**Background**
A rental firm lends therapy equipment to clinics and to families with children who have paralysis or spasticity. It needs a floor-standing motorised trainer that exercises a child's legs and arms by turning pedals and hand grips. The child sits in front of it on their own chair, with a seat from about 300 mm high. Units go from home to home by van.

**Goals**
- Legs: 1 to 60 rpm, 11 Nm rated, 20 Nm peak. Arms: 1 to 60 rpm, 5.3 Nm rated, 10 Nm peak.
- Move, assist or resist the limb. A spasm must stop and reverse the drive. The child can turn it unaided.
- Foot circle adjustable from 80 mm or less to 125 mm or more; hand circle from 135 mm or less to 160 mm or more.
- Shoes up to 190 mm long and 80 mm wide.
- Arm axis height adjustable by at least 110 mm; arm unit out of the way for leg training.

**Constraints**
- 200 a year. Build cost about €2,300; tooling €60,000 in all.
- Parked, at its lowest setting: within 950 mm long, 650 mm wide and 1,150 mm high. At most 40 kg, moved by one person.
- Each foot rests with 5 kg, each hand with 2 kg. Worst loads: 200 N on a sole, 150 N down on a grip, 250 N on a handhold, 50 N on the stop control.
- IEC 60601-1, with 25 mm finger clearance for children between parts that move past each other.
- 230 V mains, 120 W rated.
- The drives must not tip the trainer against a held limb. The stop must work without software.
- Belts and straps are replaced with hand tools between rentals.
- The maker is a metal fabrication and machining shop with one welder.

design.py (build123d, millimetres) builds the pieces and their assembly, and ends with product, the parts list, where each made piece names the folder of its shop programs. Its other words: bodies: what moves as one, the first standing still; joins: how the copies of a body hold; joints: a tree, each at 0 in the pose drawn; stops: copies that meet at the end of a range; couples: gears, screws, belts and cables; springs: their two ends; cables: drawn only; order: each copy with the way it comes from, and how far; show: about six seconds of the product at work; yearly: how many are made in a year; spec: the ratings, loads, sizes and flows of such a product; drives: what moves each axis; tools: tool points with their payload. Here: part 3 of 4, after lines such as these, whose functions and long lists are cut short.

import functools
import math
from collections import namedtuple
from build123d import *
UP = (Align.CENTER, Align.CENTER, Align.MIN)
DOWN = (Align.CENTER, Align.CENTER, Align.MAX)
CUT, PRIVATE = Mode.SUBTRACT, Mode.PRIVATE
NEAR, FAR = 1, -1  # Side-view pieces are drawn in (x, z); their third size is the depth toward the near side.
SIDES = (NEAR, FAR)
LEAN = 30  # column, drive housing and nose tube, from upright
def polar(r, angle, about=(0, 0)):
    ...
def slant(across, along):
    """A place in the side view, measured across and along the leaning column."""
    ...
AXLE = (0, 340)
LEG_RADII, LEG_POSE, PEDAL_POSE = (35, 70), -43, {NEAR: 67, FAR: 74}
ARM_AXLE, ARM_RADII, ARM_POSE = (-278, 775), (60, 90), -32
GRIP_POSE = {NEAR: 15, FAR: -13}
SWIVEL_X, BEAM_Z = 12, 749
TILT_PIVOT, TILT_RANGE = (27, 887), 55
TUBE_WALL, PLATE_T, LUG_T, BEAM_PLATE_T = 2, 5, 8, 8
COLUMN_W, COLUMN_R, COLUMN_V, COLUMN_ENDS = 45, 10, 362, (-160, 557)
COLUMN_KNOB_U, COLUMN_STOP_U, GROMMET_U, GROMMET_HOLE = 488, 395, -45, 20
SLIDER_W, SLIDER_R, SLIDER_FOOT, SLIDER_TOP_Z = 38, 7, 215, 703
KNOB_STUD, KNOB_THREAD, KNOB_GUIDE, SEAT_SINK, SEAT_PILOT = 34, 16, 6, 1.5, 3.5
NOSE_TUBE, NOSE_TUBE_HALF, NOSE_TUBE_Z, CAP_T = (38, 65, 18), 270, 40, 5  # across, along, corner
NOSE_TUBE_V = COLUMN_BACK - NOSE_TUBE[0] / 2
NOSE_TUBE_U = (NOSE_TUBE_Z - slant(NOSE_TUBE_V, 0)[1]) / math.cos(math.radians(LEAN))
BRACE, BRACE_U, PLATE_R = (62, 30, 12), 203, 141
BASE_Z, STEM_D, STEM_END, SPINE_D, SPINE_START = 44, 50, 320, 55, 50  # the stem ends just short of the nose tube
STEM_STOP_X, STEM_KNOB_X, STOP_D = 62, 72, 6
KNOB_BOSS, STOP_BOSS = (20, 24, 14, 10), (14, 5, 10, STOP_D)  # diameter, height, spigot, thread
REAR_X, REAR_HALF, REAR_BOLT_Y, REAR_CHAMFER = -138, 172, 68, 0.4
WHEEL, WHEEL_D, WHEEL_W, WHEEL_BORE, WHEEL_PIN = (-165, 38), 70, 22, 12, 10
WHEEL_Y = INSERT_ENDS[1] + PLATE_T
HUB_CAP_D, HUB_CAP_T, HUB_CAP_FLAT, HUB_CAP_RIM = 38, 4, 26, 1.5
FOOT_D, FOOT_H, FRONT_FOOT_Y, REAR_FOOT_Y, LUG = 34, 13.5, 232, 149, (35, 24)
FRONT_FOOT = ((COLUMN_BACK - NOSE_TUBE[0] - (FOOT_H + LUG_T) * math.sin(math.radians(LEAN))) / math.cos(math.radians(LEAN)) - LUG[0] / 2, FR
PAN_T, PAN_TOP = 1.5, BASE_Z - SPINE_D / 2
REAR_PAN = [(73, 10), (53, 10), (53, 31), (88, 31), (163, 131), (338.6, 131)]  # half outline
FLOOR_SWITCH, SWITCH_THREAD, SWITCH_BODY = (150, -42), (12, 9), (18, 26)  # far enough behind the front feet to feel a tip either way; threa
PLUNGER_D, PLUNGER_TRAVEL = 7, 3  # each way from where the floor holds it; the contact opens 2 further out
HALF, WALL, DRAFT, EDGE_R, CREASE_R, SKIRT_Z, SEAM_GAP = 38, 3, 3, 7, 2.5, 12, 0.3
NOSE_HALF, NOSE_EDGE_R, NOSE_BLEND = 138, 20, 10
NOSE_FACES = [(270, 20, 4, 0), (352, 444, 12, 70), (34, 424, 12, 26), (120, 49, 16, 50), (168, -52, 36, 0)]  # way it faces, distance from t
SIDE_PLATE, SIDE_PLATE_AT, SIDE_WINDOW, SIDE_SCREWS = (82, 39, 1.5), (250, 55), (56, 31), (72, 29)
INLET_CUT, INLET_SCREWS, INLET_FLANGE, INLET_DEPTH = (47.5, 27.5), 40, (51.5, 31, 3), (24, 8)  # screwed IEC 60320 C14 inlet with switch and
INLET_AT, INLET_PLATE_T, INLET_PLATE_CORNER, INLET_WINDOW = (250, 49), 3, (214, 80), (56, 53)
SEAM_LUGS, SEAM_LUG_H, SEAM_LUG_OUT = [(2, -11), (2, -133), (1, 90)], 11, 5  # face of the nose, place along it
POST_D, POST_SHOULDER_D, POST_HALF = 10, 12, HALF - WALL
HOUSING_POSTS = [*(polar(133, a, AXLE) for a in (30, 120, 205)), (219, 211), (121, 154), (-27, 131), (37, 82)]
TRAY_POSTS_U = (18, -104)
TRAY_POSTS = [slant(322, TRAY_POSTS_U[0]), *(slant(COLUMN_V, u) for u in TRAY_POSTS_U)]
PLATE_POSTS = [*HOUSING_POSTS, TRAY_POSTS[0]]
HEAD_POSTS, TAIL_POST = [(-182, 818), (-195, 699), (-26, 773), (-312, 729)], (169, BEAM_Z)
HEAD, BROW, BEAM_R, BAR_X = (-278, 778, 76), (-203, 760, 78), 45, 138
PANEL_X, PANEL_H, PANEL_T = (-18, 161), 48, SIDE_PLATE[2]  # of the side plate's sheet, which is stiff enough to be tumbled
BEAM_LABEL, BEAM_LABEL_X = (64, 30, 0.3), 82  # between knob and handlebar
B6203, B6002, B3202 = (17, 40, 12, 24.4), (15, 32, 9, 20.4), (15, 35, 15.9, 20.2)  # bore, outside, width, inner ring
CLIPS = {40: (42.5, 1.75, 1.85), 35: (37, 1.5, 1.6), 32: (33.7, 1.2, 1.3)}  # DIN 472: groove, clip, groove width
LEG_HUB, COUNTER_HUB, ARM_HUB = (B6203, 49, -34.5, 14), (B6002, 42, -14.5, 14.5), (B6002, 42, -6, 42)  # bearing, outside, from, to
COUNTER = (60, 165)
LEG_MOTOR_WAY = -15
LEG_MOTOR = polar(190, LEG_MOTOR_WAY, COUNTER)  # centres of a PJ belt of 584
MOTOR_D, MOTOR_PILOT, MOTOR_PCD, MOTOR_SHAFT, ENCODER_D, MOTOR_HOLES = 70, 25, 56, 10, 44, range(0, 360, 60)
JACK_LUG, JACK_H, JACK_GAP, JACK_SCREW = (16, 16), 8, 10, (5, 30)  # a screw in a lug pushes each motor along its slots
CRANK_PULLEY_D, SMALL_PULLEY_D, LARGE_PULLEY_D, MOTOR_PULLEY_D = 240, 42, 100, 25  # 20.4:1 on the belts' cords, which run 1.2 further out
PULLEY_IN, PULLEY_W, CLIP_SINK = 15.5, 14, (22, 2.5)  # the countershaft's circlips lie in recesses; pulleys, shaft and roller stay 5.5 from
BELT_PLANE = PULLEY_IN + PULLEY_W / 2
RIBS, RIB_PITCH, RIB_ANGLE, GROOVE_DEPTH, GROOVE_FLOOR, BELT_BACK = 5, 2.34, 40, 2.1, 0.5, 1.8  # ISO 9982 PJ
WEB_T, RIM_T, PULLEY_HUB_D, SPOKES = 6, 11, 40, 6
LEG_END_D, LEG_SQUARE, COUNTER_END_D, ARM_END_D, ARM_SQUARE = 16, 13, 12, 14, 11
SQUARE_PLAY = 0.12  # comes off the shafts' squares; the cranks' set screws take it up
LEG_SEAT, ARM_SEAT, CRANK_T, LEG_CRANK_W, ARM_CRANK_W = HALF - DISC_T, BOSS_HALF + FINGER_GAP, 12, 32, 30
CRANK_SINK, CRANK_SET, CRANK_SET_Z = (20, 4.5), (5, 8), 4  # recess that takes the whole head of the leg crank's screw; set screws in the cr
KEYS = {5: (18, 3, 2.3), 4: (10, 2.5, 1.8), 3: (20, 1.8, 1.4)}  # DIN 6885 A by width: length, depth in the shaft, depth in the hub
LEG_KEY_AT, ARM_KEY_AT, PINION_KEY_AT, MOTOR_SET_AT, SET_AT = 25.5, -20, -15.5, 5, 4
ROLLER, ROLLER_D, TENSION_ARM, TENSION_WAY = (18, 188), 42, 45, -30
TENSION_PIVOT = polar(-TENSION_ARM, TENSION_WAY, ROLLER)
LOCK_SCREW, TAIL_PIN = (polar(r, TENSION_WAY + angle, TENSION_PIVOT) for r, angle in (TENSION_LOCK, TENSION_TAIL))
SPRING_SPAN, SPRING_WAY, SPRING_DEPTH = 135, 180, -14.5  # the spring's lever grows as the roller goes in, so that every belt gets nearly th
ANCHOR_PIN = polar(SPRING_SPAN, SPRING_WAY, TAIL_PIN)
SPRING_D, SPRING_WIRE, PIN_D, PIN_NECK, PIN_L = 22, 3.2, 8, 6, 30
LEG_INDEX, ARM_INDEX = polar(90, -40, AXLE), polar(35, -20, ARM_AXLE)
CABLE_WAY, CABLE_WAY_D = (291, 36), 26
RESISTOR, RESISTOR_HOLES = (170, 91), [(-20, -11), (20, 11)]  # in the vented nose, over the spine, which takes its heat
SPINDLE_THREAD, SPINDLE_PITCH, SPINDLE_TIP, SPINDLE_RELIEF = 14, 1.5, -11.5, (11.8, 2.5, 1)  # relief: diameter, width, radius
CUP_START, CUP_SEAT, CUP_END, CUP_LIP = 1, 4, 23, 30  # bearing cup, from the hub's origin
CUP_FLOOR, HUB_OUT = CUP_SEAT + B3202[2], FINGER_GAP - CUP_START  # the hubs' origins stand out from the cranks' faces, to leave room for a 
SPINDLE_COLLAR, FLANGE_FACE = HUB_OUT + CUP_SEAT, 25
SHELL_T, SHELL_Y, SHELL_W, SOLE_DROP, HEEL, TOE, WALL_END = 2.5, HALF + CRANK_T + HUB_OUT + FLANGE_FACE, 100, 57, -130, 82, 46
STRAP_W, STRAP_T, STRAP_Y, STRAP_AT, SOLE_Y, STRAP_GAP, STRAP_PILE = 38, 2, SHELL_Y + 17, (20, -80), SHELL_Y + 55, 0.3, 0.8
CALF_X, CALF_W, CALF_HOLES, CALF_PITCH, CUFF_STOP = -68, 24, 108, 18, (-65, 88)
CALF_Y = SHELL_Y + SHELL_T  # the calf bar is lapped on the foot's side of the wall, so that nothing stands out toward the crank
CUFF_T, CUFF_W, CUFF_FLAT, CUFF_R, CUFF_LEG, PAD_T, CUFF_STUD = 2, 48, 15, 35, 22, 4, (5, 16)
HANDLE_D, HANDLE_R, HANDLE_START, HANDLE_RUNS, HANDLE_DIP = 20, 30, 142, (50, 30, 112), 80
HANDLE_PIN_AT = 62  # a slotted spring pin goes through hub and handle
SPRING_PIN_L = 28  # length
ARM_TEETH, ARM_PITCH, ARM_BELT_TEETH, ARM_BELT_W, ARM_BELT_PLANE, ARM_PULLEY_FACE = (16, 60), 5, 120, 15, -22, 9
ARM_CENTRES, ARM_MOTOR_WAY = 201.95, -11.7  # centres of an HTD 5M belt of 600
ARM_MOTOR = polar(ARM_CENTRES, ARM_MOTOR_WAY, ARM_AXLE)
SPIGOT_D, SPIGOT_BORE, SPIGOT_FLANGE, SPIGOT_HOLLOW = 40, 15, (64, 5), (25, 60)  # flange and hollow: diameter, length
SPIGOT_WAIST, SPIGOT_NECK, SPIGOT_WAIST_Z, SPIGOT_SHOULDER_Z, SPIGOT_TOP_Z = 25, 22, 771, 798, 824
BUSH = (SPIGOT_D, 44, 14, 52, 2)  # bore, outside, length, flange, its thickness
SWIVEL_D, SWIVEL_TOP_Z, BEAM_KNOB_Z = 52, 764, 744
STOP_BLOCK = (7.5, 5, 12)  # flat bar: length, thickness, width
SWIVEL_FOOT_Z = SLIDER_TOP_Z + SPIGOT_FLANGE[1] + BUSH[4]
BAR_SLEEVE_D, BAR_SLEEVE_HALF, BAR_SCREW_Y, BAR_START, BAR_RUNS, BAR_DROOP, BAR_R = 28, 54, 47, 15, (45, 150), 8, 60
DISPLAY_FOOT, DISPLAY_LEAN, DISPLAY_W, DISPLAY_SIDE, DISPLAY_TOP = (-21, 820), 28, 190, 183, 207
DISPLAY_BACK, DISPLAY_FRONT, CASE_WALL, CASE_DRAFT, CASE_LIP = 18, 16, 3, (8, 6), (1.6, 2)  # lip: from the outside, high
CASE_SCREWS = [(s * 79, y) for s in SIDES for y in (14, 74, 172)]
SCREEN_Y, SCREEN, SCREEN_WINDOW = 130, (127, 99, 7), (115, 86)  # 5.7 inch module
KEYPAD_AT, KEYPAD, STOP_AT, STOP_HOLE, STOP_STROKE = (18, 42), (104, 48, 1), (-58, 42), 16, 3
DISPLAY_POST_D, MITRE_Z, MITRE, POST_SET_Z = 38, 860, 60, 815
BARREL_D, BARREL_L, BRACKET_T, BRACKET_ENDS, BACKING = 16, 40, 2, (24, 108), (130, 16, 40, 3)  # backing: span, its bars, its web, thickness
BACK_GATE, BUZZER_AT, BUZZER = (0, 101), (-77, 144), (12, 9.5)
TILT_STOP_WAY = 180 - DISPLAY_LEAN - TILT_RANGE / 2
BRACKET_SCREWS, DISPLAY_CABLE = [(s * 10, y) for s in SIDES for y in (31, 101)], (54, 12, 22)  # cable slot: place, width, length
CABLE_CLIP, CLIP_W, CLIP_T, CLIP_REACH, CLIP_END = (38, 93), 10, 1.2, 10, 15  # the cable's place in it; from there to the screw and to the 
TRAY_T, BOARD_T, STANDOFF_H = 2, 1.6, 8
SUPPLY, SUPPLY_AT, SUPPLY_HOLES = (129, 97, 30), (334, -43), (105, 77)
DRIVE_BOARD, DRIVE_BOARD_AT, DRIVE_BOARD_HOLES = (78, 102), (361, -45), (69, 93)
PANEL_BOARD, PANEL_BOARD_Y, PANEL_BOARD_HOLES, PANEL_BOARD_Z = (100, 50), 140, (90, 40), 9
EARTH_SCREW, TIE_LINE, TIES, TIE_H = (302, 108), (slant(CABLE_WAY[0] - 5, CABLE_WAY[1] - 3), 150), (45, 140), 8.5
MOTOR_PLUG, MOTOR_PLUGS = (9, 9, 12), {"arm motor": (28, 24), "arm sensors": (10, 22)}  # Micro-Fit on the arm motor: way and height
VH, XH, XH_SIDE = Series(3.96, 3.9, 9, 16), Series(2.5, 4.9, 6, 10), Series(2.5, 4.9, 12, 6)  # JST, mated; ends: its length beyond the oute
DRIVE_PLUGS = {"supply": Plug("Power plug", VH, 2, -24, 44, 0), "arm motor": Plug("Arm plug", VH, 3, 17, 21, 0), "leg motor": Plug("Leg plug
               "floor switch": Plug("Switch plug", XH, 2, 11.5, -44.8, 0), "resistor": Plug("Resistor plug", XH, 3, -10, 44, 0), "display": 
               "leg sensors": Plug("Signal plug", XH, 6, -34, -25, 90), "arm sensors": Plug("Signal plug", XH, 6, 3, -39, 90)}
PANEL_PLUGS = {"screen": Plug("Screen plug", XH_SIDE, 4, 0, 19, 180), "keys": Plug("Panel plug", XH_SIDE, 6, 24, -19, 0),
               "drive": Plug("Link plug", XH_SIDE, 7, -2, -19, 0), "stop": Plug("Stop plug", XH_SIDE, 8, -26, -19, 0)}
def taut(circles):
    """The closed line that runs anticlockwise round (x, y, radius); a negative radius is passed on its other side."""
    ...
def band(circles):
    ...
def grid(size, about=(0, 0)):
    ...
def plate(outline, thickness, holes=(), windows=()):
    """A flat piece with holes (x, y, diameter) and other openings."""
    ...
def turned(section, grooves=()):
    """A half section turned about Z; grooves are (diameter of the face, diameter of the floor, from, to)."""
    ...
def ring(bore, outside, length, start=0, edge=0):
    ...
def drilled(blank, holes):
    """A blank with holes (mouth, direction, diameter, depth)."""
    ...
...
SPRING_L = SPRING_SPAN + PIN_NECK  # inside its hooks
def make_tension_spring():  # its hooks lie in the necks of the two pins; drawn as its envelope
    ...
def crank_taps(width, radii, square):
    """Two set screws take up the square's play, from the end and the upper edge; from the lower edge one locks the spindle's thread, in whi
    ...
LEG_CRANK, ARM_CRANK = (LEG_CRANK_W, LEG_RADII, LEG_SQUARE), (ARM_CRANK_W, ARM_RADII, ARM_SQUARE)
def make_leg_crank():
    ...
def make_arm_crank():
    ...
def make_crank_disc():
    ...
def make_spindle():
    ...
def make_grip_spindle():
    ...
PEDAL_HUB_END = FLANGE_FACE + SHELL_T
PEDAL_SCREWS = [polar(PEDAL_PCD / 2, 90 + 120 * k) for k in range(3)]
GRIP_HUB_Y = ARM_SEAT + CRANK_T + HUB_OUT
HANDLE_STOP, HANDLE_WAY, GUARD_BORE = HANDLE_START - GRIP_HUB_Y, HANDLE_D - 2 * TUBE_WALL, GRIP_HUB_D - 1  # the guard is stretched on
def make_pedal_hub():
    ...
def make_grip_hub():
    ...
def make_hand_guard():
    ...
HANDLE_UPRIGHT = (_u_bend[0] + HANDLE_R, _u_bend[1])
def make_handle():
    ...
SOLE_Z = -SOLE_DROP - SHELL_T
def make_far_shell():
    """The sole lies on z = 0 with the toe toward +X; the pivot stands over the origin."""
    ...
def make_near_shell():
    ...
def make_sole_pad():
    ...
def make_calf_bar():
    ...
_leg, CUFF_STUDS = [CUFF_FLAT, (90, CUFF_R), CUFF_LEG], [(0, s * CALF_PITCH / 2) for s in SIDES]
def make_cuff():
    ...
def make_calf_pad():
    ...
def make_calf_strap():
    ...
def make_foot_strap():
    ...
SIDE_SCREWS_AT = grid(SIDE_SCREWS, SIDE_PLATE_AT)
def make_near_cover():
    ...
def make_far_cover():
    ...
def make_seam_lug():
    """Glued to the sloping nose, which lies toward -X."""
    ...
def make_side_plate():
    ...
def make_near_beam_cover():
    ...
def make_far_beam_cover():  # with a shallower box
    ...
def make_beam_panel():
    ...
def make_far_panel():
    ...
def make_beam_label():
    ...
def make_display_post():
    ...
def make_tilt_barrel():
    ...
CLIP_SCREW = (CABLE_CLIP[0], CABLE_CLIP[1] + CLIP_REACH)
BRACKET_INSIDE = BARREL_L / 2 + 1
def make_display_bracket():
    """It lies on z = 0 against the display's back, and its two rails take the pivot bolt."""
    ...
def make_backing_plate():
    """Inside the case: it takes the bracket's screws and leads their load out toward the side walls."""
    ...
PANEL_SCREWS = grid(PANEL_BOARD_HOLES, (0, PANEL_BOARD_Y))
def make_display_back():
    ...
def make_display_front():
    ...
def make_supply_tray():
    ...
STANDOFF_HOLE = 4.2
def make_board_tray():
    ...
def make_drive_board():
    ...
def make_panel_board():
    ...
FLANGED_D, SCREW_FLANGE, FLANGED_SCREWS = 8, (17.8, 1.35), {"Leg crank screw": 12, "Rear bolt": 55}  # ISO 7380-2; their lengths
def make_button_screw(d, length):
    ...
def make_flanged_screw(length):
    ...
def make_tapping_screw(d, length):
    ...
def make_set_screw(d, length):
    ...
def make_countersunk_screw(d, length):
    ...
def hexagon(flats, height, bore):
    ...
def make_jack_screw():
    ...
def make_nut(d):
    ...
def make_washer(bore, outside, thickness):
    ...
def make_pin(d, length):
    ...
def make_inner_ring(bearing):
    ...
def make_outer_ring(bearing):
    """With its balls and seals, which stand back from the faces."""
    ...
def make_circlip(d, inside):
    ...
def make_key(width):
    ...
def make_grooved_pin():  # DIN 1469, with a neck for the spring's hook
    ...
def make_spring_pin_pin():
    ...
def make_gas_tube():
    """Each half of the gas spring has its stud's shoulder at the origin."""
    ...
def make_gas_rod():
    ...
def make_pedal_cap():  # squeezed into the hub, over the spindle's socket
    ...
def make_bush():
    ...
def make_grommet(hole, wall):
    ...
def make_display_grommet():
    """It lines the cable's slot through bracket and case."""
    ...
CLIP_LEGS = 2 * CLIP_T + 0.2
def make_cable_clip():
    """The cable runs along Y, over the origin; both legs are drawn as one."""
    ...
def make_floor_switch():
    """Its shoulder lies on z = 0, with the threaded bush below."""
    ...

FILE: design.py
def make_switch_plunger():
    return turned([(0, -PAN_TOP), (PLUNGER_D / 2, -PAN_TOP, 1.5), (PLUNGER_D / 2, 0), (0, 0)])


def make_cable_tie():
    with BuildPart() as p:
        Box(19, 19, 1.5, align=UP)
        Box(8, 8, TIE_H - 2, align=UP)
        with BuildSketch(Plane.YZ):
            with Locations((0, TIE_H)):
                Circle(2.8)
                Circle(1.7, mode=CUT)
        extrude(amount=1.3, both=True)
    return p.part


KNOB_D, KNOB_HUB = 60, 8


def make_knob():
    with BuildPart() as p:
        with BuildSketch(Plane.XY.offset(KNOB_HUB)) as rim:
            Circle(KNOB_D / 2)
            with PolarLocations(KNOB_D / 2 + 12, 9):
                Circle(13.6, mode=CUT)
            fillet(rim.vertices(), 6)
        extrude(amount=22)
        with Locations((0, 0, KNOB_HUB + 20 - 52)):
            Sphere(52, mode=Mode.INTERSECT)
        Cone(11, 13, KNOB_HUB, align=UP)
        Cylinder(KNOB_BOSS[3] / 2, KNOB_THREAD, align=UP, mode=CUT)
    return p.part


def make_wheel():
    with BuildPart() as p:
        add(turned(ring(WHEEL_BORE + 0.2, WHEEL_D, WHEEL_W), [(46, 40, 0, 2), (46, 40, WHEEL_W - 2, WHEEL_W)]))
        fillet([e for e in p.edges().filter_by(GeomType.CIRCLE) if e.radius > WHEEL_D / 2 - 1], 7)
    return p.part


def make_foot():
    return turned([(0, -FOOT_H), (FOOT_D / 2, -FOOT_H, 1.5), (FOOT_D / 2 - 3, 0), (4, 0), (4, LUG_T - 0.5, 0.6), (0, LUG_T - 0.5)])


GRIP_BORE = HANDLE_D - 0.6  # stretched on


def make_ball_grip():
    length = BAR_RUNS[1] - 6
    with BuildPart() as p:
        Cylinder(14.5, length, align=UP)
        with Locations((0, 0, length + 5)):
            Sphere(20)
        Cylinder(GRIP_BORE / 2, length, align=UP, mode=CUT)
    return p.part


def make_foam_grip():
    length = HANDLE_RUNS[2] - 2
    with BuildPart() as p:
        Cylinder(15, length + 4, align=UP)
        fillet(p.edges().sort_by(Axis.Z)[-1], 6)
        Cylinder(GRIP_BORE / 2, length, align=UP, mode=CUT)
    return p.part


MOTOR_TAPS = [polar(MOTOR_PCD / 2, angle) for angle in MOTOR_HOLES]


def motor_case(length, encoder):
    """The mounting face lies on z = 0 with the case above it."""
    bore = MOTOR_SHAFT / 2 + 0.1
    case = turned([(bore, -2), (MOTOR_PILOT / 2, -2, 0.4), (MOTOR_PILOT / 2, 0), (MOTOR_D / 2, 0, 1), (MOTOR_D / 2, length, 2), (ENCODER_D / 2, length), (ENCODER_D / 2, length + encoder, 2), (0, length + encoder), (0, 20), (bore, 20)],
                  [(MOTOR_D, MOTOR_D - 1.5, z, z + 1) for z in (length * 0.25, length - 14)])
    return drilled(case, [((*q, 0), (0, 0, 1), 5, 10) for q in MOTOR_TAPS])


def motor_shaft(out):
    return turned(ring(0, MOTOR_SHAFT, out + 19.9, -out, 0.5))


LEG_MOTOR_L, ARM_MOTOR_L = (100, 18), (78, 12)  # case, encoder
PINION_KEYWAY = keyway(MOTOR_SHAFT, PINION_KEY_AT - BEAM_PLATE_T / 2, 3)


def make_leg_rotor():
    with BuildPart() as p:
        add(motor_shaft(34))
        with Locations((MOTOR_SHAFT / 2 - 0.5, 0, -2.5)):  # flat
            Box(2, MOTOR_SHAFT, 34, align=(Align.MIN, Align.CENTER, Align.MAX), mode=CUT)
    return p.part


def make_arm_motor():  # its two sockets are drawn with their plugs in
    with BuildPart() as p:
        add(motor_case(*ARM_MOTOR_L))
        for way, height in MOTOR_PLUGS.values():
            with Locations(Plane((*polar(MOTOR_D / 2 - 1, way - ARM_MOTOR_WAY), height), x_dir=(0, 0, 1), z_dir=polar(1, way - ARM_MOTOR_WAY))):
                Box(*MOTOR_PLUG[:2], MOTOR_PLUG[2] + 1, align=UP)
    return p.part


def make_arm_rotor():
    return slotted(motor_shaft(35), *PINION_KEYWAY)


def ribbed_belt(circles):
    path = taut(circles)
    start = path.edges().filter_by(GeomType.LINE).sort_by(SortBy.LENGTH)[-1]
    on = start @ 0.5
    outward = (start % 0.5).cross(Vector(0, 0, 1))
    if band(circles).is_inside(on + outward):
        outward = -outward
    half, tip = RIBS * RIB_PITCH / 2, GROOVE_DEPTH - 0.4
    ribs = [(-depth, z + s * groove_half(depth)) for z in RIB_AT for depth, s in ((-0.2, -1), (tip, -1), (tip, 1), (-0.2, 1))]
    section = Face(Wire.make_polygon([on + outward * h + Vector(0, 0, z) for h, z in [(BELT_BACK, -half), (0.2, -half), *ribs, (0.2, half), (BELT_BACK, half)]]))
    with BuildPart(mode=PRIVATE) as p:
        for edge in path.edges():
            ahead = Plane(edge @ 0, x_dir=(0, 0, 1), z_dir=(edge % 0) * (1 if band(circles).is_inside(edge @ 0 - (edge % 0).cross(Vector(0, 0, 1))) else -1))
            here = ahead.location * Plane(on, x_dir=(0, 0, 1), z_dir=Vector(0, 0, 1).cross(outward)).location.inverse() * section
            sweep(here, edge)
    return p.part


def make_crank_belt():
    return ribbed_belt([(*AXLE, CRANK_PULLEY_D / 2), (*ROLLER, -ROLLER_D / 2 - BELT_BACK), (*COUNTER, SMALL_PULLEY_D / 2)])


def make_motor_belt():
    return ribbed_belt([(*COUNTER, LARGE_PULLEY_D / 2), (*LEG_MOTOR, MOTOR_PULLEY_D / 2)])


PITCH_R = [n * ARM_PITCH / (2 * math.pi) for n in ARM_TEETH]
BELT_SKEW = math.asin((PITCH_R[1] - PITCH_R[0]) / ARM_CENTRES)
BELT_RUN = ARM_CENTRES * math.cos(BELT_SKEW)
TOOTH, BELT_LAND = [(-1.3, 0), (-0.7, 1.9), (0.7, 1.9), (1.3, 0)], 0.57  # HTD 5M


def on_belt(s, h):
    """The place s along the toothed belt and h outside its pitch line; the large pulley is the origin, the small one lies along X."""
    small, large = PITCH_R
    top = math.pi / 2 - BELT_SKEW
    for centre, r, start, arc in ((0, large, top, 2 * (math.pi - top)), (ARM_CENTRES, small, -top, 2 * top)):
        turn = start + min(s / r, arc)
        if s < r * arc + BELT_RUN or centre:
            run = max(s - r * arc, 0)
            return (centre + (r + h) * math.cos(turn) - run * math.sin(turn), (r + h) * math.sin(turn) + run * math.cos(turn))
        s -= r * arc + BELT_RUN


def make_arm_belt():
    inside = [on_belt((k + 0.5) * ARM_PITCH + u, -BELT_LAND - depth) for k in range(ARM_BELT_TEETH) for u, depth in TOOTH]
    return plate(band([(0, 0, PITCH_R[1] + 1.2), (ARM_CENTRES, 0, PITCH_R[0] + 1.2)]), ARM_BELT_W, windows=[Polygon(*inside, align=None)])


def toothed_pulley(k, bore, hub_d, hub_l, turned_by):
    """Teeth centred on z = 0, hub above; its gaps meet the belt's teeth. Only the pinion has flanges, so that the belt slides on and off the large pulley."""
    r, w, top = PITCH_R[k], ARM_BELT_W / 2 + 0.5, math.pi / 2 - BELT_SKEW
    first = top + ARM_PITCH / 2 / r if k else -top + (ARM_PITCH / 2 - PITCH_R[1] * 2 * (math.pi - top) - BELT_RUN) % ARM_PITCH / r
    gaps = [polar(r - BELT_LAND - 1.1 * depth, math.degrees(first + (n * ARM_PITCH + 1.25 * u) / r) + turned_by) for n in range(ARM_TEETH[k]) for u, depth in TOOTH]
    with BuildPart(mode=PRIVATE) as p:
        with BuildSketch():
            Polygon(*gaps, align=None)
        extrude(amount=w + k, both=True)
        for z in () if k else (-w - 1, w):
            with Locations((0, 0, z)):
                Cylinder(r + 2.5, 1, align=UP)
        Cylinder(hub_d / 2, w + 1 + hub_l, align=UP)
        Cylinder(bore / 2, 60, mode=CUT)
    return p.part


PINION_HUB, PINION_HUB_D = 8, 20
PINION_SET_Z, PINION_KEY_TOP = ARM_BELT_W / 2 + 1.5 + SET_AT, MOTOR_SHAFT / 2 + 3 - KEYS[3][1]


def make_arm_pulley():
    return keyed(toothed_pulley(1, ARM_END_D, 30, -ARM_BELT_PLANE - ARM_PULLEY_FACE - ARM_BELT_W / 2 - 1.5, ARM_MOTOR_WAY - ARM_POSE), ARM_END_D, 5)


def make_arm_pinion():
    return drilled(keyed(toothed_pulley(0, MOTOR_SHAFT, PINION_HUB_D, PINION_HUB, 0), MOTOR_SHAFT, 3), [((PINION_HUB_D / 2, 0, PINION_SET_Z), (-1, 0, 0), 4, 6)])


def make_supply():
    length, width, height = SUPPLY
    with BuildPart() as p:
        Box(length, width, height, align=UP)
        with Locations((-length / 2, 0, height)):  # step with the screw terminals under their cover
            Box(34, width - 4, 24, mode=CUT)
        with Locations((8, 0, height)):
            with GridLocations(12, 1, 8, 1):
                Box(4, width - 24, 2, mode=CUT)
    return drilled(p.part, [((*q, 0), (0, 0, 1), 3, 4) for q in grid(SUPPLY_HOLES)])


INLET_TABS = {"brown plastic": 14, "blue plastic": 2, "green plastic": -12}


def make_inlet():
    (w, h), (length, width, t), (body, tab) = INLET_CUT, INLET_FLANGE, INLET_DEPTH
    screws = [(0, s * INLET_SCREWS / 2) for s in SIDES]
    with BuildPart() as p:
        with BuildSketch():
            add(band([(length / 2 - 2, 2 - width / 2, 2), (length / 2 - 2, width / 2 - 2, 2), (*screws[0], 5), (2 - length / 2, width / 2 - 2, 2), (2 - length / 2, 2 - width / 2, 2), (*screws[1], 5)]))
        extrude(amount=t, dir=(0, 0, 1))
        with Locations(*[(*q, t) for q in screws]):
            CounterSinkHole(1.7, 3.36, counter_sink_angle=90)
        with BuildSketch():
            RectangleRounded(w - 0.4, h - 0.4, 2.3)
        extrude(amount=-body)
        with Locations(*[(x, 0, -body) for x in INLET_TABS.values()]):
            Box(4.8, 0.8, tab, align=DOWN)
        with Locations((-13, 0, t)):  # socket
            Box(17, 23, 16, align=DOWN, mode=CUT)
        with Locations((15, 0, t)):  # rocker
            Box(11, 20, 3, align=UP)
    return p.part

def make_resistor():
    with BuildPart() as p:
        Box(50, 15, 16, align=UP)
        with BuildSketch():
            with Locations(*[(x, y * 0.9) for x, y in RESISTOR_HOLES]):
                Rectangle(10, 10)
            with Locations(*RESISTOR_HOLES):
                Circle(1.7, mode=CUT)
        extrude(amount=2)
        with Locations((0, 0, 8)):
            Cylinder(1.2, 68, rotation=(0, 90, 0))
    return p.part


def make_keypad():
    with BuildPart() as p:
        with BuildSketch():
            RectangleRounded(*KEYPAD[:2], 5)
        extrude(amount=KEYPAD[2])
        with GridLocations(25, 22, 4, 2):
            Cylinder(8.5, KEYPAD[2] + 0.8, align=UP)
    return p.part


def make_screen():
    with BuildPart() as p:
        Box(*SCREEN, align=DOWN)
    return p.part


def make_stop_button():
    r = STOP_HOLE / 2
    return turned([(0, -22), (r - 1, -22), (r - 1, -11), (r, -11), (r, 0), (r + 3, 0), (r + 3, 3), (r - 1.9, 3), (r - 1.9, -STOP_STROKE - 1), (0, -STOP_STROKE - 1)])


def make_stop_head():
    stem, under = STOP_HOLE / 2 - 2, 3 + STOP_STROKE
    return turned([(0, 0), (stem, 0), (stem, under), (15, under, 1), (15, under + 6, 3), (0, under + 6)])


def make_buzzer():
    return drilled(turned(ring(0, *BUZZER, -BUZZER[1], 0.3)), [((0, 0, 0), (0, 0, -1), 2, 2)])


def make_plug(series, ways):
    with BuildPart() as p:
        Box((ways - 1) * series.pitch + series.ends, series.depth, series.height, align=UP)
        with Locations((0, series.depth / 2, series.height / 2)):  # key and latch
            Box(4, 1.6, series.height / 2, align=UP)
    return p.part


# ---------------------------------------------------------------- Places
def side(at=(0, 0), depth=0, turn=0, way=NEAR):
    """A place in the side view, with its Z toward the near or the far side."""
    return Plane.XZ.location * Pos(at[0], at[1], depth) * Rot(Z=turn) * Rot(X=0 if way == NEAR else 180)


def out(s, at, depth, turn=0):
    return side(at, s * depth, turn, s)


def upright(s, at, depth, turn=0):
    """As out(), with Y upward on both sides."""
    return out(s, at, depth, turn + (180 if s == FAR else 0))


def on(point, way, x_dir=None):
    return Plane(point, x_dir=x_dir, z_dir=way).location


def spot(at, depth=0):
    return [at[0], -depth, at[1]]


def leaning(across, along, depth=0):
    return spot(slant(across, along), depth)


def key_place(d, at, width):
    return keyway(d, at, width)[0].offset(-KEYS[width][1]).location


def set_screw_places(crank_place, width, radii, square):
    """Each set screw's tip lies on the square, or on the spindle's thread."""
    ends = [(0, (square - SQUARE_PLAY) / 2)] * 2 + [(r, SPINDLE_THREAD / 2) for r in radii]
    return [crank_place * Pos(x, 0, CRANK_SET_Z) * on((0, 0, 0), -Vector(*way)) * Pos(0, 0, tip + CRANK_SET[1]) for (_, way, *_), (x, tip) in zip(crank_taps(width, radii, square), ends)]


def plugged(plug):
    """A plug at its place on its board."""
    return Pos(plug.x, plug.y, BOARD_T) * Rot(Z=plug.turn) * make_plug(plug.series, plug.ways)


def seam_lug_place(face, along):
    way, reach = NOSE_FACES[face][:2]
    return polar(along, way + 90, polar(reach + SEAM_LUG_OUT, way)), way


COLUMN = Pos(*leaning(COLUMN_V, 0)) * Rot(Y=-LEAN)
BASE, SWIVEL = Pos(0, 0, BASE_Z), Pos(SWIVEL_X, 0, 0)
DISPLAY = on(spot(DISPLAY_FOOT), spot(polar(1, 180 - DISPLAY_LEAN)), (0, -1, 0))
DISPLAY_FACE = DISPLAY * Pos(0, 0, DISPLAY_BACK + DISPLAY_FRONT)
CRANK_TURN = {NEAR: 0, FAR: 180}
PEDAL_AT = {s: polar(LEG_RADII[1], LEG_POSE + CRANK_TURN[s], AXLE) for s in SIDES}
GRIP_AT = {s: polar(ARM_RADII[1], ARM_POSE + CRANK_TURN[s], ARM_AXLE) for s in SIDES}
PEDALS = [upright(s, PEDAL_AT[s], HALF + CRANK_T + HUB_OUT, PEDAL_POSE[s]) for s in SIDES]
GRIPS = [upright(s, GRIP_AT[s], GRIP_HUB_Y, -GRIP_POSE[s]) for s in SIDES]
ROLLER_PLACE = side(ROLLER, ROLLER_SEAT)
SHELLS = {s: Pos(*spot(PEDAL_AT[s])) * Rot(Y=-PEDAL_POSE[s]) * Pos(0, 0, SOLE_Z) for s in SIDES}
CUFFS = [out(s, PEDAL_AT[s], CALF_Y + PLATE_T + STRAP_T, PEDAL_POSE[s]) * Pos(CALF_X, s * (CALF_HOLES + CALF_PITCH / 2)) for s in SIDES]
OUTWARD = on((0, 0, 0), (-1, 0, 0), (0, 0, 1))  # lays a bent tube's X along the pivot
HANDLES = [g * Pos(0, 0, HANDLE_STOP) * OUTWARD for g in GRIPS]
BARS = [upright(s, (BAR_X, BEAM_Z), BAR_START) * OUTWARD for s in SIDES]
HUBS = [(AXLE, LEG_HUB), (COUNTER, COUNTER_HUB), (ARM_AXLE, ARM_HUB)]
BEARINGS = [[side(at, z) for z in seats(*hub)] for at, hub in HUBS]
HUB_CLIPS = [[side(at, seats(*hub)[0] - CLIPS[hub[0][1]][1]), side(at, seats(*hub)[1] + hub[0][2])] for at, hub in HUBS]
PIVOT_BEARINGS, ROLLER_BEARING = [p * Pos(0, 0, CUP_SEAT) for p in PEDALS + GRIPS], ROLLER_PLACE * Pos(0, 0, ROLLER_COLLAR)
LEG_CRANKS = [out(s, AXLE, HALF, LEG_POSE + CRANK_TURN[s]) for s in SIDES]
ARM_CRANKS = [out(s, ARM_AXLE, ARM_SEAT, ARM_POSE + CRANK_TURN[s]) for s in SIDES]
CRANK_SETS = [set_screw_places(p, *sizes) for places, sizes in ((LEG_CRANKS, LEG_CRANK), (ARM_CRANKS, ARM_CRANK)) for p in places]
JACKS = [side(at, t / 2, way) * on((-MOTOR_D / 2, 0, 0), (-1, 0, 0), (0, -1, 0)) for at, way, t in ((LEG_MOTOR, LEG_MOTOR_WAY, PLATE_T), (ARM_MOTOR, ARM_MOTOR_WAY, BEAM_PLATE_T))]
LEG_MOTOR_SEATS = [out(FAR, q, PLATE_T / 2) for q in motor_screws(LEG_MOTOR, LEG_MOTOR_WAY)]
ARM_MOTOR_SEATS = [out(FAR, q, BEAM_PLATE_T / 2) for q in motor_screws(ARM_MOTOR, ARM_MOTOR_WAY)]
TENSION_SCREWS = [out(FAR, q, PLATE_T / 2) for q in (TENSION_PIVOT, LOCK_SCREW)]
CUFF_SEATS = [p * on((*q, CUFF_T), (0, 0, -1)) for p in CUFFS for q in CUFF_STUDS]
M5_WASHER = (5.3, 10, 1)  # ISO 7089
ON_WASHER = Pos(0, 0, M5_WASHER[2])
FEET = [(x, -s * y) for x, y in (FRONT_FOOT, (REAR_X, REAR_FOOT_Y)) for s in SIDES]
COVER_POSTS = [*TRAY_POSTS[1:], *HEAD_POSTS, TAIL_POST]
SEAM = [seam_lug_place(*lug) for lug in SEAM_LUGS]
BOARD_SEAT = side(slant(*DRIVE_BOARD_AT), POST_HALF + STANDOFF_H, LEAN)
PANEL_SEAT = DISPLAY * Pos(0, PANEL_BOARD_Y, PANEL_BOARD_Z)
SUPPLY_SEAT = out(FAR, slant(*SUPPLY_AT), POST_HALF + TRAY_T, LEAN)
STEM_KNOB, COLUMN_KNOB, BEAM_KNOB = out(FAR, (STEM_KNOB_X, BASE_Z), 0), side(slant(COLUMN_V, COLUMN_KNOB_U)), side((SWIVEL_X, BEAM_KNOB_Z))
KNOB_PINS = [COLUMN_KNOB * Pos(0, 0, SLIDER_W / 2), STEM_KNOB * Pos(0, 0, STEM_D / 2), BEAM_KNOB * Pos(0, 0, JOURNAL_R - SEAT_SINK)]
INLET_SEAT = REAR_PAN[-1][1]
STEM_STOP, COLUMN_STOP = on((STEM_STOP_X, 0, BASE_Z - SPINE_D / 2), (0, 0, -1)), out(FAR, slant(COLUMN_V, COLUMN_STOP_U), COLUMN_W / 2)
SPRING_ENDS = [spot(polar(r, SPRING_WAY, TAIL_PIN), SPRING_DEPTH) for r in (-PIN_NECK / 2, SPRING_L - PIN_NECK / 2)]
SENSOR_L, SENSOR_GAP, MAGNET_T = 30, 2, 3
LEG_MAGNET_AT, ARM_MAGNET_AT = BELT_PLANE - WEB_T / 2 - MAGNET_T, ARM_BELT_PLANE + ARM_BELT_W / 2 + 1.5
SENSOR_ENDS = (LEG_MAGNET_AT - SENSOR_GAP - SENSOR_L, ARM_MAGNET_AT + MAGNET_T + SENSOR_GAP + SENSOR_L)

if __name__ == "__main__":
    post, lug, seam_lug, knob, wheel, foot, cap = make_cover_post(), make_foot_lug(), make_seam_lug(), make_knob(), make_wheel(), make_foot(), make_nose_cap()
    pedal_spindle, disc, leg_crank, arm_crank, foot_strap = make_spindle(), make_crank_disc(), make_leg_crank(), make_arm_crank(), make_foot_strap()
    plate_post, gusset = make_plate_post(), make_beam_gusset()
    screw, washer, mid, beam_mid = make_button_screw, make_washer, PLATE_T / 2, BEAM_PLATE_T / 2
    assembly = Compound(children=[
        COLUMN * make_column(),  # Column-1
        side(slant(NOSE_TUBE_V, NOSE_TUBE_U), 0, LEAN) * make_nose_tube(),  # Nose tube-1
        on(leaning(0, BRACE_U), leaning(1, 0), leaning(0, 1)) * make_brace(),  # Brace-1
        side(depth=-mid) * make_drive_plate(),  # Drive plate-1
        BASE * make_spine(),  # Spine-1
        side(AXLE) * make_leg_hub(),  # Leg hub-1
        side(COUNTER) * make_counter_hub(),  # Counter hub-1
        *[side(q) * plate_post for q in PLATE_POSTS],  # Plate post
        *[side(q) * post for q in COVER_POSTS],  # Cover post
        *[p * make_knob_boss() for p in (COLUMN_KNOB * Pos(0, 0, COLUMN_W / 2), STEM_KNOB * Pos(0, 0, SPINE_D / 2), BEAM_KNOB * Pos(0, 0, SWIVEL_D / 2))],  # Knob boss
        *[p * make_stop_boss() for p in (COLUMN_STOP, STEM_STOP)],  # Stop boss
        *[Pos(*q, FOOT_H) * lug for q in FEET],  # Foot lug
        Pos(0, 0, PAN_TOP - PAN_T) * make_rear_pan(),  # Rear pan-1
        Pos(0, 0, PAN_TOP - PAN_T) * make_front_pan(),  # Front pan-1
        side(depth=INLET_SEAT - PAN_T) * make_finger_guard(),  # Finger guard-1
        side(depth=-INLET_SEAT) * make_inlet_plate(),  # Inlet plate-1
        *[p * Pos(0, 0, JACK_GAP) * make_jack_lug() for p in JACKS],  # Jack lug
        *[p * Pos(0, JACK_H, JACK_SCREW[1]) * make_jack_screw() for p in JACKS],  # Jack screw
        *[Pos(*q, FOOT_H) * foot for q in FEET],  # Foot
        Pos(*FLOOR_SWITCH, PAN_TOP) * make_floor_switch(),  # Floor switch-1
        Pos(*FLOOR_SWITCH, PAN_TOP) * make_switch_plunger(),  # Floor switch plunger-1
        Pos(*FLOOR_SWITCH, PAN_TOP - PAN_T - 3) * hexagon(17, 3, SWITCH_THREAD[0]),  # Floor switch nut-1
        *[out(s, slant(NOSE_TUBE_V, NOSE_TUBE_U), NOSE_TUBE_HALF, LEAN) * cap for s in SIDES],  # Nose cap
        *[p * make_knob_pin() for p in KNOB_PINS],  # Knob pin
        *[p * Pos(0, 0, KNOB_STUD) * knob for p in KNOB_PINS],  # Knob
        *[p * Pos(0, 0, STOP_BOSS[1]) * screw(STOP_D, 12) for p in (COLUMN_STOP, STEM_STOP)],  # Stop screw
        BASE * make_stem(),  # Stem-1
        side((REAR_X, BASE_Z)) * make_rear_tube(),  # Rear tube-1
        *[upright(s, (REAR_X, BASE_Z), 0) * make_wheel_insert() for s in SIDES],  # Wheel insert
        *[Pos(REAR_X, -s * REAR_BOLT_Y, BASE_Z) * make_crush_tube() for s in SIDES],  # Crush tube
        *[side((REAR_X, BASE_Z), s * (WHEEL_Y - mid) - mid) * make_wheel_plate() for s in SIDES],  # Wheel plate
        *[out(s, WHEEL, WHEEL_Y) * make_wheel_axle() for s in SIDES],  # Wheel axle
        *[out(s, WHEEL, WHEEL_Y + 0.5) * wheel for s in SIDES],  # Wheel
        *[out(s, WHEEL, WHEEL_Y + WHEEL_W + 1) * make_wheel_cap() for s in SIDES],  # Wheel cap
        *[out(s, WHEEL, WHEEL_Y + WHEEL_W + 1 + HUB_CAP_T) * screw(6, 12) for s in SIDES],  # Wheel screw
        *[Pos(REAR_X, -s * REAR_BOLT_Y, BASE_Z + COLUMN_W / 2) * make_flanged_screw(FLANGED_SCREWS["Rear bolt"]) for s in SIDES],  # Rear bolt
        *[on((REAR_X, -s * REAR_BOLT_Y, BASE_Z - COLUMN_W / 2), (0, 0, -1)) * make_nut(8) for s in SIDES],  # Rear nut
        side(AXLE, 0, LEG_POSE) * make_leg_axle(),  # Leg axle-1
        *[side(AXLE, z) * make_bearing_spacer() for z in (PULLEY_IN - SPACER_L, -LEG_SEAT)],  # Bearing spacer
        side(COUNTER) * make_countershaft(),  # Countershaft-1
        *[p * make_inner_ring(B6203) for p in BEARINGS[0]],  # Axle bearing inner
        *[p * make_outer_ring(B6203) for p in BEARINGS[0]],  # Axle bearing outer
        *[p * make_inner_ring(B6002) for p in (*BEARINGS[1], *BEARINGS[2], ROLLER_BEARING)],  # Shaft bearing inner
        *[p * make_outer_ring(B6002) for p in (*BEARINGS[1], *BEARINGS[2], ROLLER_BEARING)],  # Shaft bearing outer
        *[p * make_circlip(B6203[1], True) for p in HUB_CLIPS[0]],  # Axle circlip
        *[p * make_circlip(B6002[1], True) for p in (*HUB_CLIPS[1], *HUB_CLIPS[2], ROLLER_BEARING * Pos(0, 0, -CLIPS[B6002[1]][1]))],  # Shaft circlip
        *[side(at, 0, turn) * key_place(d, z, 5) * make_key(5) for at, turn, d, z in ((AXLE, LEG_POSE, LEG_END_D, LEG_KEY_AT), (ARM_AXLE, ARM_POSE, ARM_END_D, ARM_KEY_AT))],  # Axle key
        *[side(COUNTER) * key_place(COUNTER_END_D, s * COUNTER_KEY_AT, 4) * make_key(4) for s in SIDES],  # Counter key
        side(AXLE, BELT_PLANE, LEG_POSE) * make_crank_pulley(),  # Crank pulley-1
        side(COUNTER, BELT_PLANE) * make_small_pulley(),  # Small pulley-1
        out(FAR, COUNTER, BELT_PLANE) * make_large_pulley(),  # Large pulley-1
        *[out(s, COUNTER, COUNTER_CLIP_AT) * make_circlip(COUNTER_END_D, False) for s in SIDES],  # Counter circlip
        side(LEG_MOTOR, mid, LEG_MOTOR_WAY) * motor_case(*LEG_MOTOR_L),  # Leg motor-1
        side(LEG_MOTOR, mid, LEG_MOTOR_WAY) * make_leg_rotor(),  # Leg motor rotor-1
        *[p * washer(*M5_WASHER) for p in LEG_MOTOR_SEATS + ARM_MOTOR_SEATS],  # Motor washer
        *[p * ON_WASHER * screw(5, 12) for p in LEG_MOTOR_SEATS],  # Leg motor screw
        *[p * ON_WASHER * screw(5, 16) for p in ARM_MOTOR_SEATS],  # Arm motor screw
        out(FAR, LEG_MOTOR, BELT_PLANE, LEG_MOTOR_WAY) * make_motor_pulley(),  # Motor pulley-1
        out(FAR, LEG_MOTOR, PULLEY_IN - MOTOR_SET_AT, LEG_MOTOR_WAY) * on((12.5, 0, 0), (1, 0, 0)) * make_set_screw(5, 8),  # Pulley set screw-1
        side(depth=BELT_PLANE) * make_crank_belt(),  # Crank belt-1
        side(depth=-BELT_PLANE) * make_motor_belt(),  # Motor belt-1
        side(TENSION_PIVOT, mid, TENSION_WAY) * make_tension_plate(),  # Tension plate-1
        *[p * washer(*M5_WASHER) for p in TENSION_SCREWS],  # Tension washer
        *[p * ON_WASHER * screw(5, 12) for p in TENSION_SCREWS],  # Tension screw
        *[side(q, mid + LUG_T - PIN_L) * make_grooved_pin() for q in (TAIL_PIN, ANCHOR_PIN)],  # Spring pin
        on(SPRING_ENDS[0], spot(polar(1, SPRING_WAY))) * make_tension_spring(),  # Tension spring-1
        ROLLER_PLACE * make_tension_roller(),  # Tension roller-1
        ROLLER_PLACE * make_roller_pin(),  # Roller pin-1
        *[p * Pos(0, 0, -HUB_OUT) * pedal_spindle for p in PEDALS],  # Spindle
        *[p * Pos(0, 0, -HUB_OUT) * make_grip_spindle() for p in GRIPS],  # Grip spindle
        *[p * make_inner_ring(B3202) for p in PIVOT_BEARINGS],  # Pivot bearing inner
        *[p * make_outer_ring(B3202) for p in PIVOT_BEARINGS],  # Pivot bearing outer
        *[p * Pos(0, 0, -CLIPS[B3202[1]][1]) * make_circlip(B3202[1], True) for p in PIVOT_BEARINGS],  # Pivot circlip
        *[p * make_circlip(B3202[0], False) for p in (*(q * Pos(0, 0, B3202[2]) for q in PIVOT_BEARINGS), ROLLER_BEARING * Pos(0, 0, B6002[2]))],  # Spindle circlip
        *[p * make_pin(6, MAGNET_T) for p in (side(LEG_INDEX, LEG_MAGNET_AT), side(ARM_INDEX, ARM_MAGNET_AT))],  # Index magnet
        *[p * make_pin(8, SENSOR_L) for p in (side(LEG_INDEX, SENSOR_ENDS[0]), side(ARM_INDEX, SENSOR_ENDS[1], way=FAR))],  # Index sensor
        *[p * hexagon(13, 4, 8) for p in (out(FAR, LEG_INDEX, mid), out(NEAR, ARM_INDEX, beam_mid))],  # Sensor nut
        out(NEAR, RESISTOR, mid) * make_resistor(),  # Brake resistor-1
        *[out(NEAR, q, mid + 2) * screw(3, 8) for q in RESISTOR_SCREWS],  # Resistor screw
        out(FAR, EARTH_SCREW, mid) * washer(4.3, 9, 1),  # Earth tag-1
        out(FAR, EARTH_SCREW, mid + 1) * screw(4, 6),  # Earth screw-1
        side(depth=-POST_HALF - TRAY_T, turn=LEAN) * make_supply_tray(),  # Supply tray-1
        SUPPLY_SEAT * make_supply(),  # Power supply-1
        *[side(slant(*q), -POST_HALF) * screw(3, 5) for q in grid(SUPPLY_HOLES, SUPPLY_AT)],  # Supply screw
        side(depth=POST_HALF, turn=LEAN) * make_board_tray(),  # Board tray-1
        *[BOARD_SEAT * Pos(*q, -STANDOFF_H) * washer(3, STANDOFF_HOLE, STANDOFF_H) for q in grid(DRIVE_BOARD_HOLES)],  # Standoff
        BOARD_SEAT * make_drive_board(),  # Drive board-1
        *[BOARD_SEAT * Pos(*q, BOARD_T) * screw(3, 8) for q in grid(DRIVE_BOARD_HOLES)],  # Board screw
        BOARD_SEAT * plugged(DRIVE_PLUGS["supply"]),  # Power plug-1
        BOARD_SEAT * plugged(DRIVE_PLUGS["arm motor"]),  # Arm plug-1
        BOARD_SEAT * plugged(DRIVE_PLUGS["leg motor"]),  # Leg plug-1
        BOARD_SEAT * plugged(DRIVE_PLUGS["floor switch"]),  # Switch plug-1
        BOARD_SEAT * plugged(DRIVE_PLUGS["resistor"]),  # Resistor plug-1
        BOARD_SEAT * plugged(DRIVE_PLUGS["display"]),  # Display plug-1
        *[BOARD_SEAT * plugged(DRIVE_PLUGS[name]) for name in ("leg sensors", "arm sensors")],  # Signal plug
        *[out(s, q, POST_HALF + TRAY_T) * screw(4, 10) for s in SIDES for q in TRAY_POSTS],  # Tray screw
        COLUMN * on((COLUMN_W / 2, 0, GROMMET_U), (1, 0, 0)) * make_grommet(GROMMET_HOLE, TUBE_WALL),  # Grommet-1
        side(slant(*CABLE_WAY), mid) * make_grommet(CABLE_WAY_D, PLATE_T),  # Plate grommet-1
        *[out(FAR, polar(r, TIE_LINE[1], TIE_LINE[0]), mid, TIE_LINE[1]) * make_cable_tie() for r in TIES],  # Cable tie
        side() * make_near_cover(),  # Near cover-1
        side() * make_far_cover(),  # Far cover-1
        *[out(s, q, HALF) * screw(4, 12) for posts in (HOUSING_POSTS, [*HEAD_POSTS, TAIL_POST]) for s in SIDES for q in posts],  # Cover screw
        *[out(s, q, 0, way) * seam_lug for s in SIDES for q, way in SEAM],  # Seam lug
        *[side(q, SEAM_LUG_H) * screw(3, 25) for q, _ in SEAM],  # Seam screw
        *[out(FAR, q, SEAM_LUG_H) * make_nut(3) for q, _ in SEAM],  # Seam nut
        out(NEAR, SIDE_PLATE_AT, NOSE_HALF) * make_side_plate(),  # Side plate-1
        out(FAR, INLET_AT, INLET_SEAT) * make_inlet(),  # Mains inlet-1
        *[out(FAR, q, INLET_SEAT + INLET_FLANGE[2]) * make_countersunk_screw(3, 8) for q in INLET_TAPS],  # Inlet screw
        *[side(q, NOSE_HALF + SIDE_PLATE[2]) * screw(3, 8) for q in SIDE_SCREWS_AT],  # Plate screw
        *[side(q, NOSE_HALF - WALL, way=FAR) * make_nut(3) for q in SIDE_SCREWS_AT],  # Plate nut
        *[out(s, AXLE, LEG_SEAT, LEG_POSE) * disc for s in SIDES],  # Crank disc
        *[p * leg_crank for p in LEG_CRANKS],  # Leg crank
        *[out(s, AXLE, LEG_SINK_FLOOR) * make_flanged_screw(FLANGED_SCREWS["Leg crank screw"]) for s in SIDES],  # Leg crank screw
        *[p * make_set_screw(*CRANK_SET) for places in CRANK_SETS for p in places[:2]],  # Crank set screw
        *[places[-1] * make_set_screw(*CRANK_SET) for places in CRANK_SETS],  # Spindle lock
        *[p * make_pedal_hub() for p in PEDALS],  # Pedal hub
        *[p * Pos(0, 0, PEDAL_HUB_END) * make_pedal_cap() for p in PEDALS],  # Pedal cap
        SHELLS[NEAR] * make_near_shell(),  # Near shell-1
        SHELLS[FAR] * make_far_shell(),  # Far shell-1
        *[p * Pos(*q, FLANGE_FACE + SHELL_T) * screw(4, 8) for p in PEDALS for q in PEDAL_SCREWS],  # Pedal screw
        *[side(PEDAL_AT[s], s * (CALF_Y + mid) - mid, PEDAL_POSE[s]) * make_calf_bar() for s in SIDES],  # Calf bar
        *[p * make_cuff() for p in CUFFS],  # Cuff
        *[p * make_pin(*CUFF_STUD) for p in CUFF_SEATS],  # Cuff stud
        *[p * Pos(0, 0, CUFF_T + STRAP_T + PLATE_T) * make_nut(CUFF_STUD[0]) for p in CUFF_SEATS],  # Cuff nut
        *[out(s, PEDAL_AT[s], CALF_Y + PLATE_T, PEDAL_POSE[s]) * Pos(CUFF_STOP[0], s * CUFF_STOP[1]) * screw(5, 6) for s in SIDES],  # Cuff stop
        *[p * Pos(0, 0, CUFF_T) * make_calf_pad() for p in CUFFS],  # Calf pad
        *[p * Pos(0, 0, -STRAP_T) * make_calf_strap() for p in CUFFS],  # Calf strap
        *[SHELLS[s] * Pos(0, -s * SOLE_Y, SHELL_T) * make_sole_pad() for s in SIDES],  # Sole pad
        *[SHELLS[s] * Pos(x, -s * SOLE_Y, -STRAP_T) * Rot(Z=90 * s) * foot_strap for s in SIDES for x in STRAP_AT],  # Foot strap
        *[SHELLS[s] * Pos(x, -s * SOLE_Y, SHELL_T) * screw(4, 12) for s in SIDES for x in STRAP_AT],  # Strap screw
        *[SHELLS[s] * on((x, -s * SOLE_Y, -STRAP_T), (0, 0, -1)) * make_nut(4) for s in SIDES for x in STRAP_AT],  # Strap nut
        COLUMN * Pos(0, 0, COLUMN_ENDS[1]) * make_column_sleeve(),  # Column sleeve-1
        COLUMN * make_slider(),  # Inner column-1
        COLUMN * Pos(0, 0, SLIDER_FOOT) * Rot(X=180) * make_column_glide(),  # Column glide-1
        COLUMN * Pos(0, 0, GAS_TOP_U) * make_gas_tube(),  # Gas spring-1
        COLUMN * Pos(0, 0, GAS_FOOT_U) * make_gas_rod(),  # Gas spring rod-1
        COLUMN * Pos(0, 0, TRAY_POSTS_U[0]) * make_spring_seat(),  # Spring seat-1
        *[COLUMN * Pos(0, 0, u) * Rot(flip, 0, 0) * turned(ring(*INSERT, -INSERT[2])) for u, flip in ((GAS_TOP_U, 180), (GAS_FOOT_U, 0))],  # Stud insert
        SWIVEL * Pos(0, 0, SLIDER_TOP_Z) * make_spigot(),  # Spigot-1
        SWIVEL * on((0, SWIVEL_D / 2 + 1 + STOP_BLOCK[1] / 2, SLIDER_TOP_Z + SPIGOT_FLANGE[1]), (1, 0, 0), (0, 0, 1)) * make_stop_block(),  # Stop block-1
        SWIVEL * Pos(0, 0, SPIGOT_CLIP_Z) * Rot(Z=90) * make_circlip(SPIGOT_D, False),  # Spigot circlip-1
        SWIVEL * Pos(0, 0, SWIVEL_FOOT_Z) * make_swivel_tube(),  # Swivel tube-1
        *[SWIVEL * on((0, 0, z), (0, 0, way)) * make_bush() for z, way in ((SWIVEL_FOOT_Z - BUSH[4], 1), (SWIVEL_TOP_Z + BUSH[4], -1))],  # Swivel bush

        SWIVEL * Pos(0, 0, SWIVEL_FOOT_Z) * make_swivel_stop(),  # Swivel stop-1
        side(depth=-beam_mid) * make_head_plate(),  # Head plate-1
        *[SWIVEL * Pos(0, 0, z + mid) * Rot(X=flip) * Pos(0, 0, -mid) * gusset for z in (RING_TOP_Z, PLATE_TOP_Z - PLATE_T) for flip in (180, 0)],  # Beam gusset
        side(depth=-beam_mid) * make_tail_plate(),  # Tail plate-1
        side(ARM_AXLE) * make_arm_hub(),  # Arm hub-1
        side((BAR_X, BEAM_Z)) * make_bar_sleeve(),  # Bar sleeve-1
        side(ARM_AXLE, 0, ARM_POSE) * make_arm_shaft(),  # Arm shaft-1
        side(ARM_AXLE, ARM_BELT_PLANE, ARM_POSE) * make_arm_pulley(),  # Arm pulley-1
        side(ARM_AXLE, ARM_CLIP_AT, way=FAR) * make_circlip(ARM_END_D, False),  # Arm circlip-1
        side(ARM_MOTOR, beam_mid, ARM_MOTOR_WAY) * make_arm_motor(),  # Arm motor-1
        side(ARM_MOTOR, beam_mid, ARM_MOTOR_WAY) * make_arm_rotor(),  # Arm motor rotor-1
        side(ARM_MOTOR, 0, ARM_MOTOR_WAY) * key_place(MOTOR_SHAFT, PINION_KEY_AT, 3) * make_key(3),  # Pinion key-1
        side(ARM_MOTOR, ARM_BELT_PLANE, ARM_MOTOR_WAY) * make_arm_pinion(),  # Arm pinion-1
        side(ARM_MOTOR, ARM_BELT_PLANE + PINION_SET_Z, ARM_MOTOR_WAY) * on((PINION_KEY_TOP + 4, 0, 0), (1, 0, 0)) * make_set_screw(4, 4),  # Pinion set screw-1
        side(ARM_AXLE, ARM_BELT_PLANE - ARM_BELT_W / 2, ARM_MOTOR_WAY) * make_arm_belt(),  # Arm belt-1
        side() * make_near_beam_cover(),  # Near beam cover-1
        side() * make_far_beam_cover(),  # Far beam cover-1
        side(depth=HALF) * make_beam_panel(),  # Beam panel-1
        side(depth=-HALF - PANEL_T) * make_far_panel(),  # Far panel-1
        *[upright(s, (BEAM_LABEL_X, BEAM_Z), HALF + PANEL_T) * make_beam_label() for s in SIDES],  # Beam label
        *[p * make_handlebar() for p in BARS],  # Handlebar
        *[on((BAR_X, -s * BAR_SCREW_Y, BEAM_Z - BAR_SLEEVE_D / 2), (0, 0, -1)) * screw(4, 8) for s in SIDES],  # Bar screw
        *[p * Pos(BAR_RUNS[0], -BAR_R) * Rot(Z=-BAR_DROOP) * on((6, BAR_R, 0), (1, 0, 0)) * make_ball_grip() for p in BARS],  # Ball grip
        *[p * arm_crank for p in ARM_CRANKS],  # Arm crank
        *[out(s, ARM_AXLE, ARM_SEAT + CRANK_T) * washer(6.4, 18, 1.6) for s in SIDES],  # Arm crank washer
        *[out(s, ARM_AXLE, ARM_SEAT + CRANK_T + 1.6) * screw(6, 16) for s in SIDES],  # Arm crank screw
        *[p * make_grip_hub() for p in GRIPS],  # Grip hub
        *[p * make_hand_guard() for p in GRIPS],  # Hand guard
        *[p * make_handle() for p in HANDLES],  # Handle
        *[p * on((SPRING_PIN_L / 2, 0, HANDLE_PIN_AT), (1, 0, 0), (0, 1, 0)) * make_spring_pin_pin() for p in GRIPS],  # Handle pin
        *[p * on((HANDLE_UPRIGHT[0], HANDLE_UPRIGHT[1] + 2, 0), (0, 1, 0)) * make_foam_grip() for p in HANDLES],  # Foam grip
        SWIVEL * Pos(0, 0, SPIGOT_SHOULDER_Z) * make_display_post(),  # Display post-1
        on((SWIVEL_X, SPIGOT_FLAT[0].origin.Y - SPIGOT_FLAT[3] + 8, POST_SET_Z), (0, 1, 0)) * make_set_screw(6, 8),  # Post set screw-1
        side(TILT_PIVOT) * make_tilt_barrel(),  # Tilt barrel-1
        side(TILT_PIVOT, 0, TILT_STOP_WAY) * Pos(BARREL_D / 2, 0) * make_stop_block(),  # Stop block-2
        *[out(s, TILT_PIVOT, BARREL_L / 2) * washer(6.4, 14, 1) for s in SIDES],  # Friction washer
        side(TILT_PIVOT, BRACKET_INSIDE + BRACKET_T) * screw(6, 55),  # Tilt bolt-1
        out(FAR, TILT_PIVOT, BRACKET_INSIDE + BRACKET_T) * make_nut(6),  # Tilt nut-1
        DISPLAY * Rot(Y=180) * make_display_bracket(),  # Display bracket-1
        DISPLAY * make_display_back(),  # Display back-1
        DISPLAY * Pos(0, 0, CASE_WALL) * make_backing_plate(),  # Backing plate-1
        *[DISPLAY * on((*q, -BRACKET_T), (0, 0, -1)) * screw(3, 8) for q in BRACKET_SCREWS],  # Bracket screw
        DISPLAY * Pos(0, DISPLAY_CABLE[0]) * make_display_grommet(),  # Display grommet-1
        DISPLAY * Pos(*CABLE_CLIP, CASE_WALL + BACKING[3]) * Rot(Z=90) * make_cable_clip(),  # Cable clip-1
        DISPLAY * Pos(*CLIP_SCREW, CASE_WALL + BACKING[3] + CLIP_LEGS) * screw(4, 5),  # Clip screw-1
        PANEL_SEAT * make_panel_board(),  # Panel board-1
        *[DISPLAY * Pos(*q, PANEL_BOARD_Z + BOARD_T) * make_tapping_screw(2.2, 6.5) for q in PANEL_SCREWS],  # Panel screw
        PANEL_SEAT * plugged(PANEL_PLUGS["screen"]),  # Screen plug-1
        PANEL_SEAT * plugged(PANEL_PLUGS["keys"]),  # Panel plug-1
        PANEL_SEAT * plugged(PANEL_PLUGS["drive"]),  # Link plug-1
        PANEL_SEAT * plugged(PANEL_PLUGS["stop"]),  # Stop plug-1
        DISPLAY * Pos(0, 0, DISPLAY_BACK) * make_display_front(),  # Display front-1
        DISPLAY_FACE * Pos(0, SCREEN_Y, -CASE_WALL) * make_screen(),  # Screen-1
        DISPLAY_FACE * Pos(*KEYPAD_AT) * make_keypad(),  # Keypad-1
        DISPLAY_FACE * Pos(*STOP_AT) * make_stop_button(),  # Stop button-1
        DISPLAY_FACE * Pos(*STOP_AT) * make_stop_head(),  # Stop button head-1
        DISPLAY_FACE * Pos(*BUZZER_AT, -CASE_WALL) * make_buzzer(),  # Buzzer-1
        DISPLAY_FACE * Pos(*STOP_AT, -CASE_WALL - 3) * hexagon(19, 3, STOP_HOLE),  # Stop button nut-1
        *[DISPLAY * on((*q, DISPLAY_BACK - 3), (0, 0, -1)) * make_tapping_screw(2.9, 13) for q in CASE_SCREWS],  # Case screw
    ])


# ---------------------------------------------------------------- The product
def copies(name, first, last=None):
    return [f"{name}-{k}" for k in range(first, (last or first) + 1)]


def one(*names, k=1):
    return [f"{name}-{k}" for name in names]


def made(material, finish, *names, **more):
    return {name: {"folder": name.lower().replace(" ", "_"), "material": material, "finish": finish, **more} for name in names}


def bought(what, *names, **more):
    return {name: {"bought": what, **more} for name in names}


def bought_plug(plug):
    series, amps, grams_a_way = {VH: ("VH", 10, 0.75), XH: ("XH", 3, 0.2), XH_SIDE: ("XH side-entry", 3, 0.2)}[plug.series]
    return {"bought": f"JST {series} header with keyed plug, {plug.ways} ways, {amps} A", "material": "PA6", "finish": "white plastic", "grams": round(plug.ways * grams_a_way, 1)}


def plug_copies(plugs):
    names = [plug.piece for plug in plugs.values()]
    return [f"{name}-{names[:k + 1].count(name)}" for k, name in enumerate(names)]


def thread(male, d, pitch, start, end):
    return {"male": male, "d": d, "pitch": pitch, "from": list(start), "to": list(end)}


SILVER, WHITE, DARK, GREY = "#c3c7cb paint", "#f1f2f5 plastic", "#45484d", "#a7acb1"
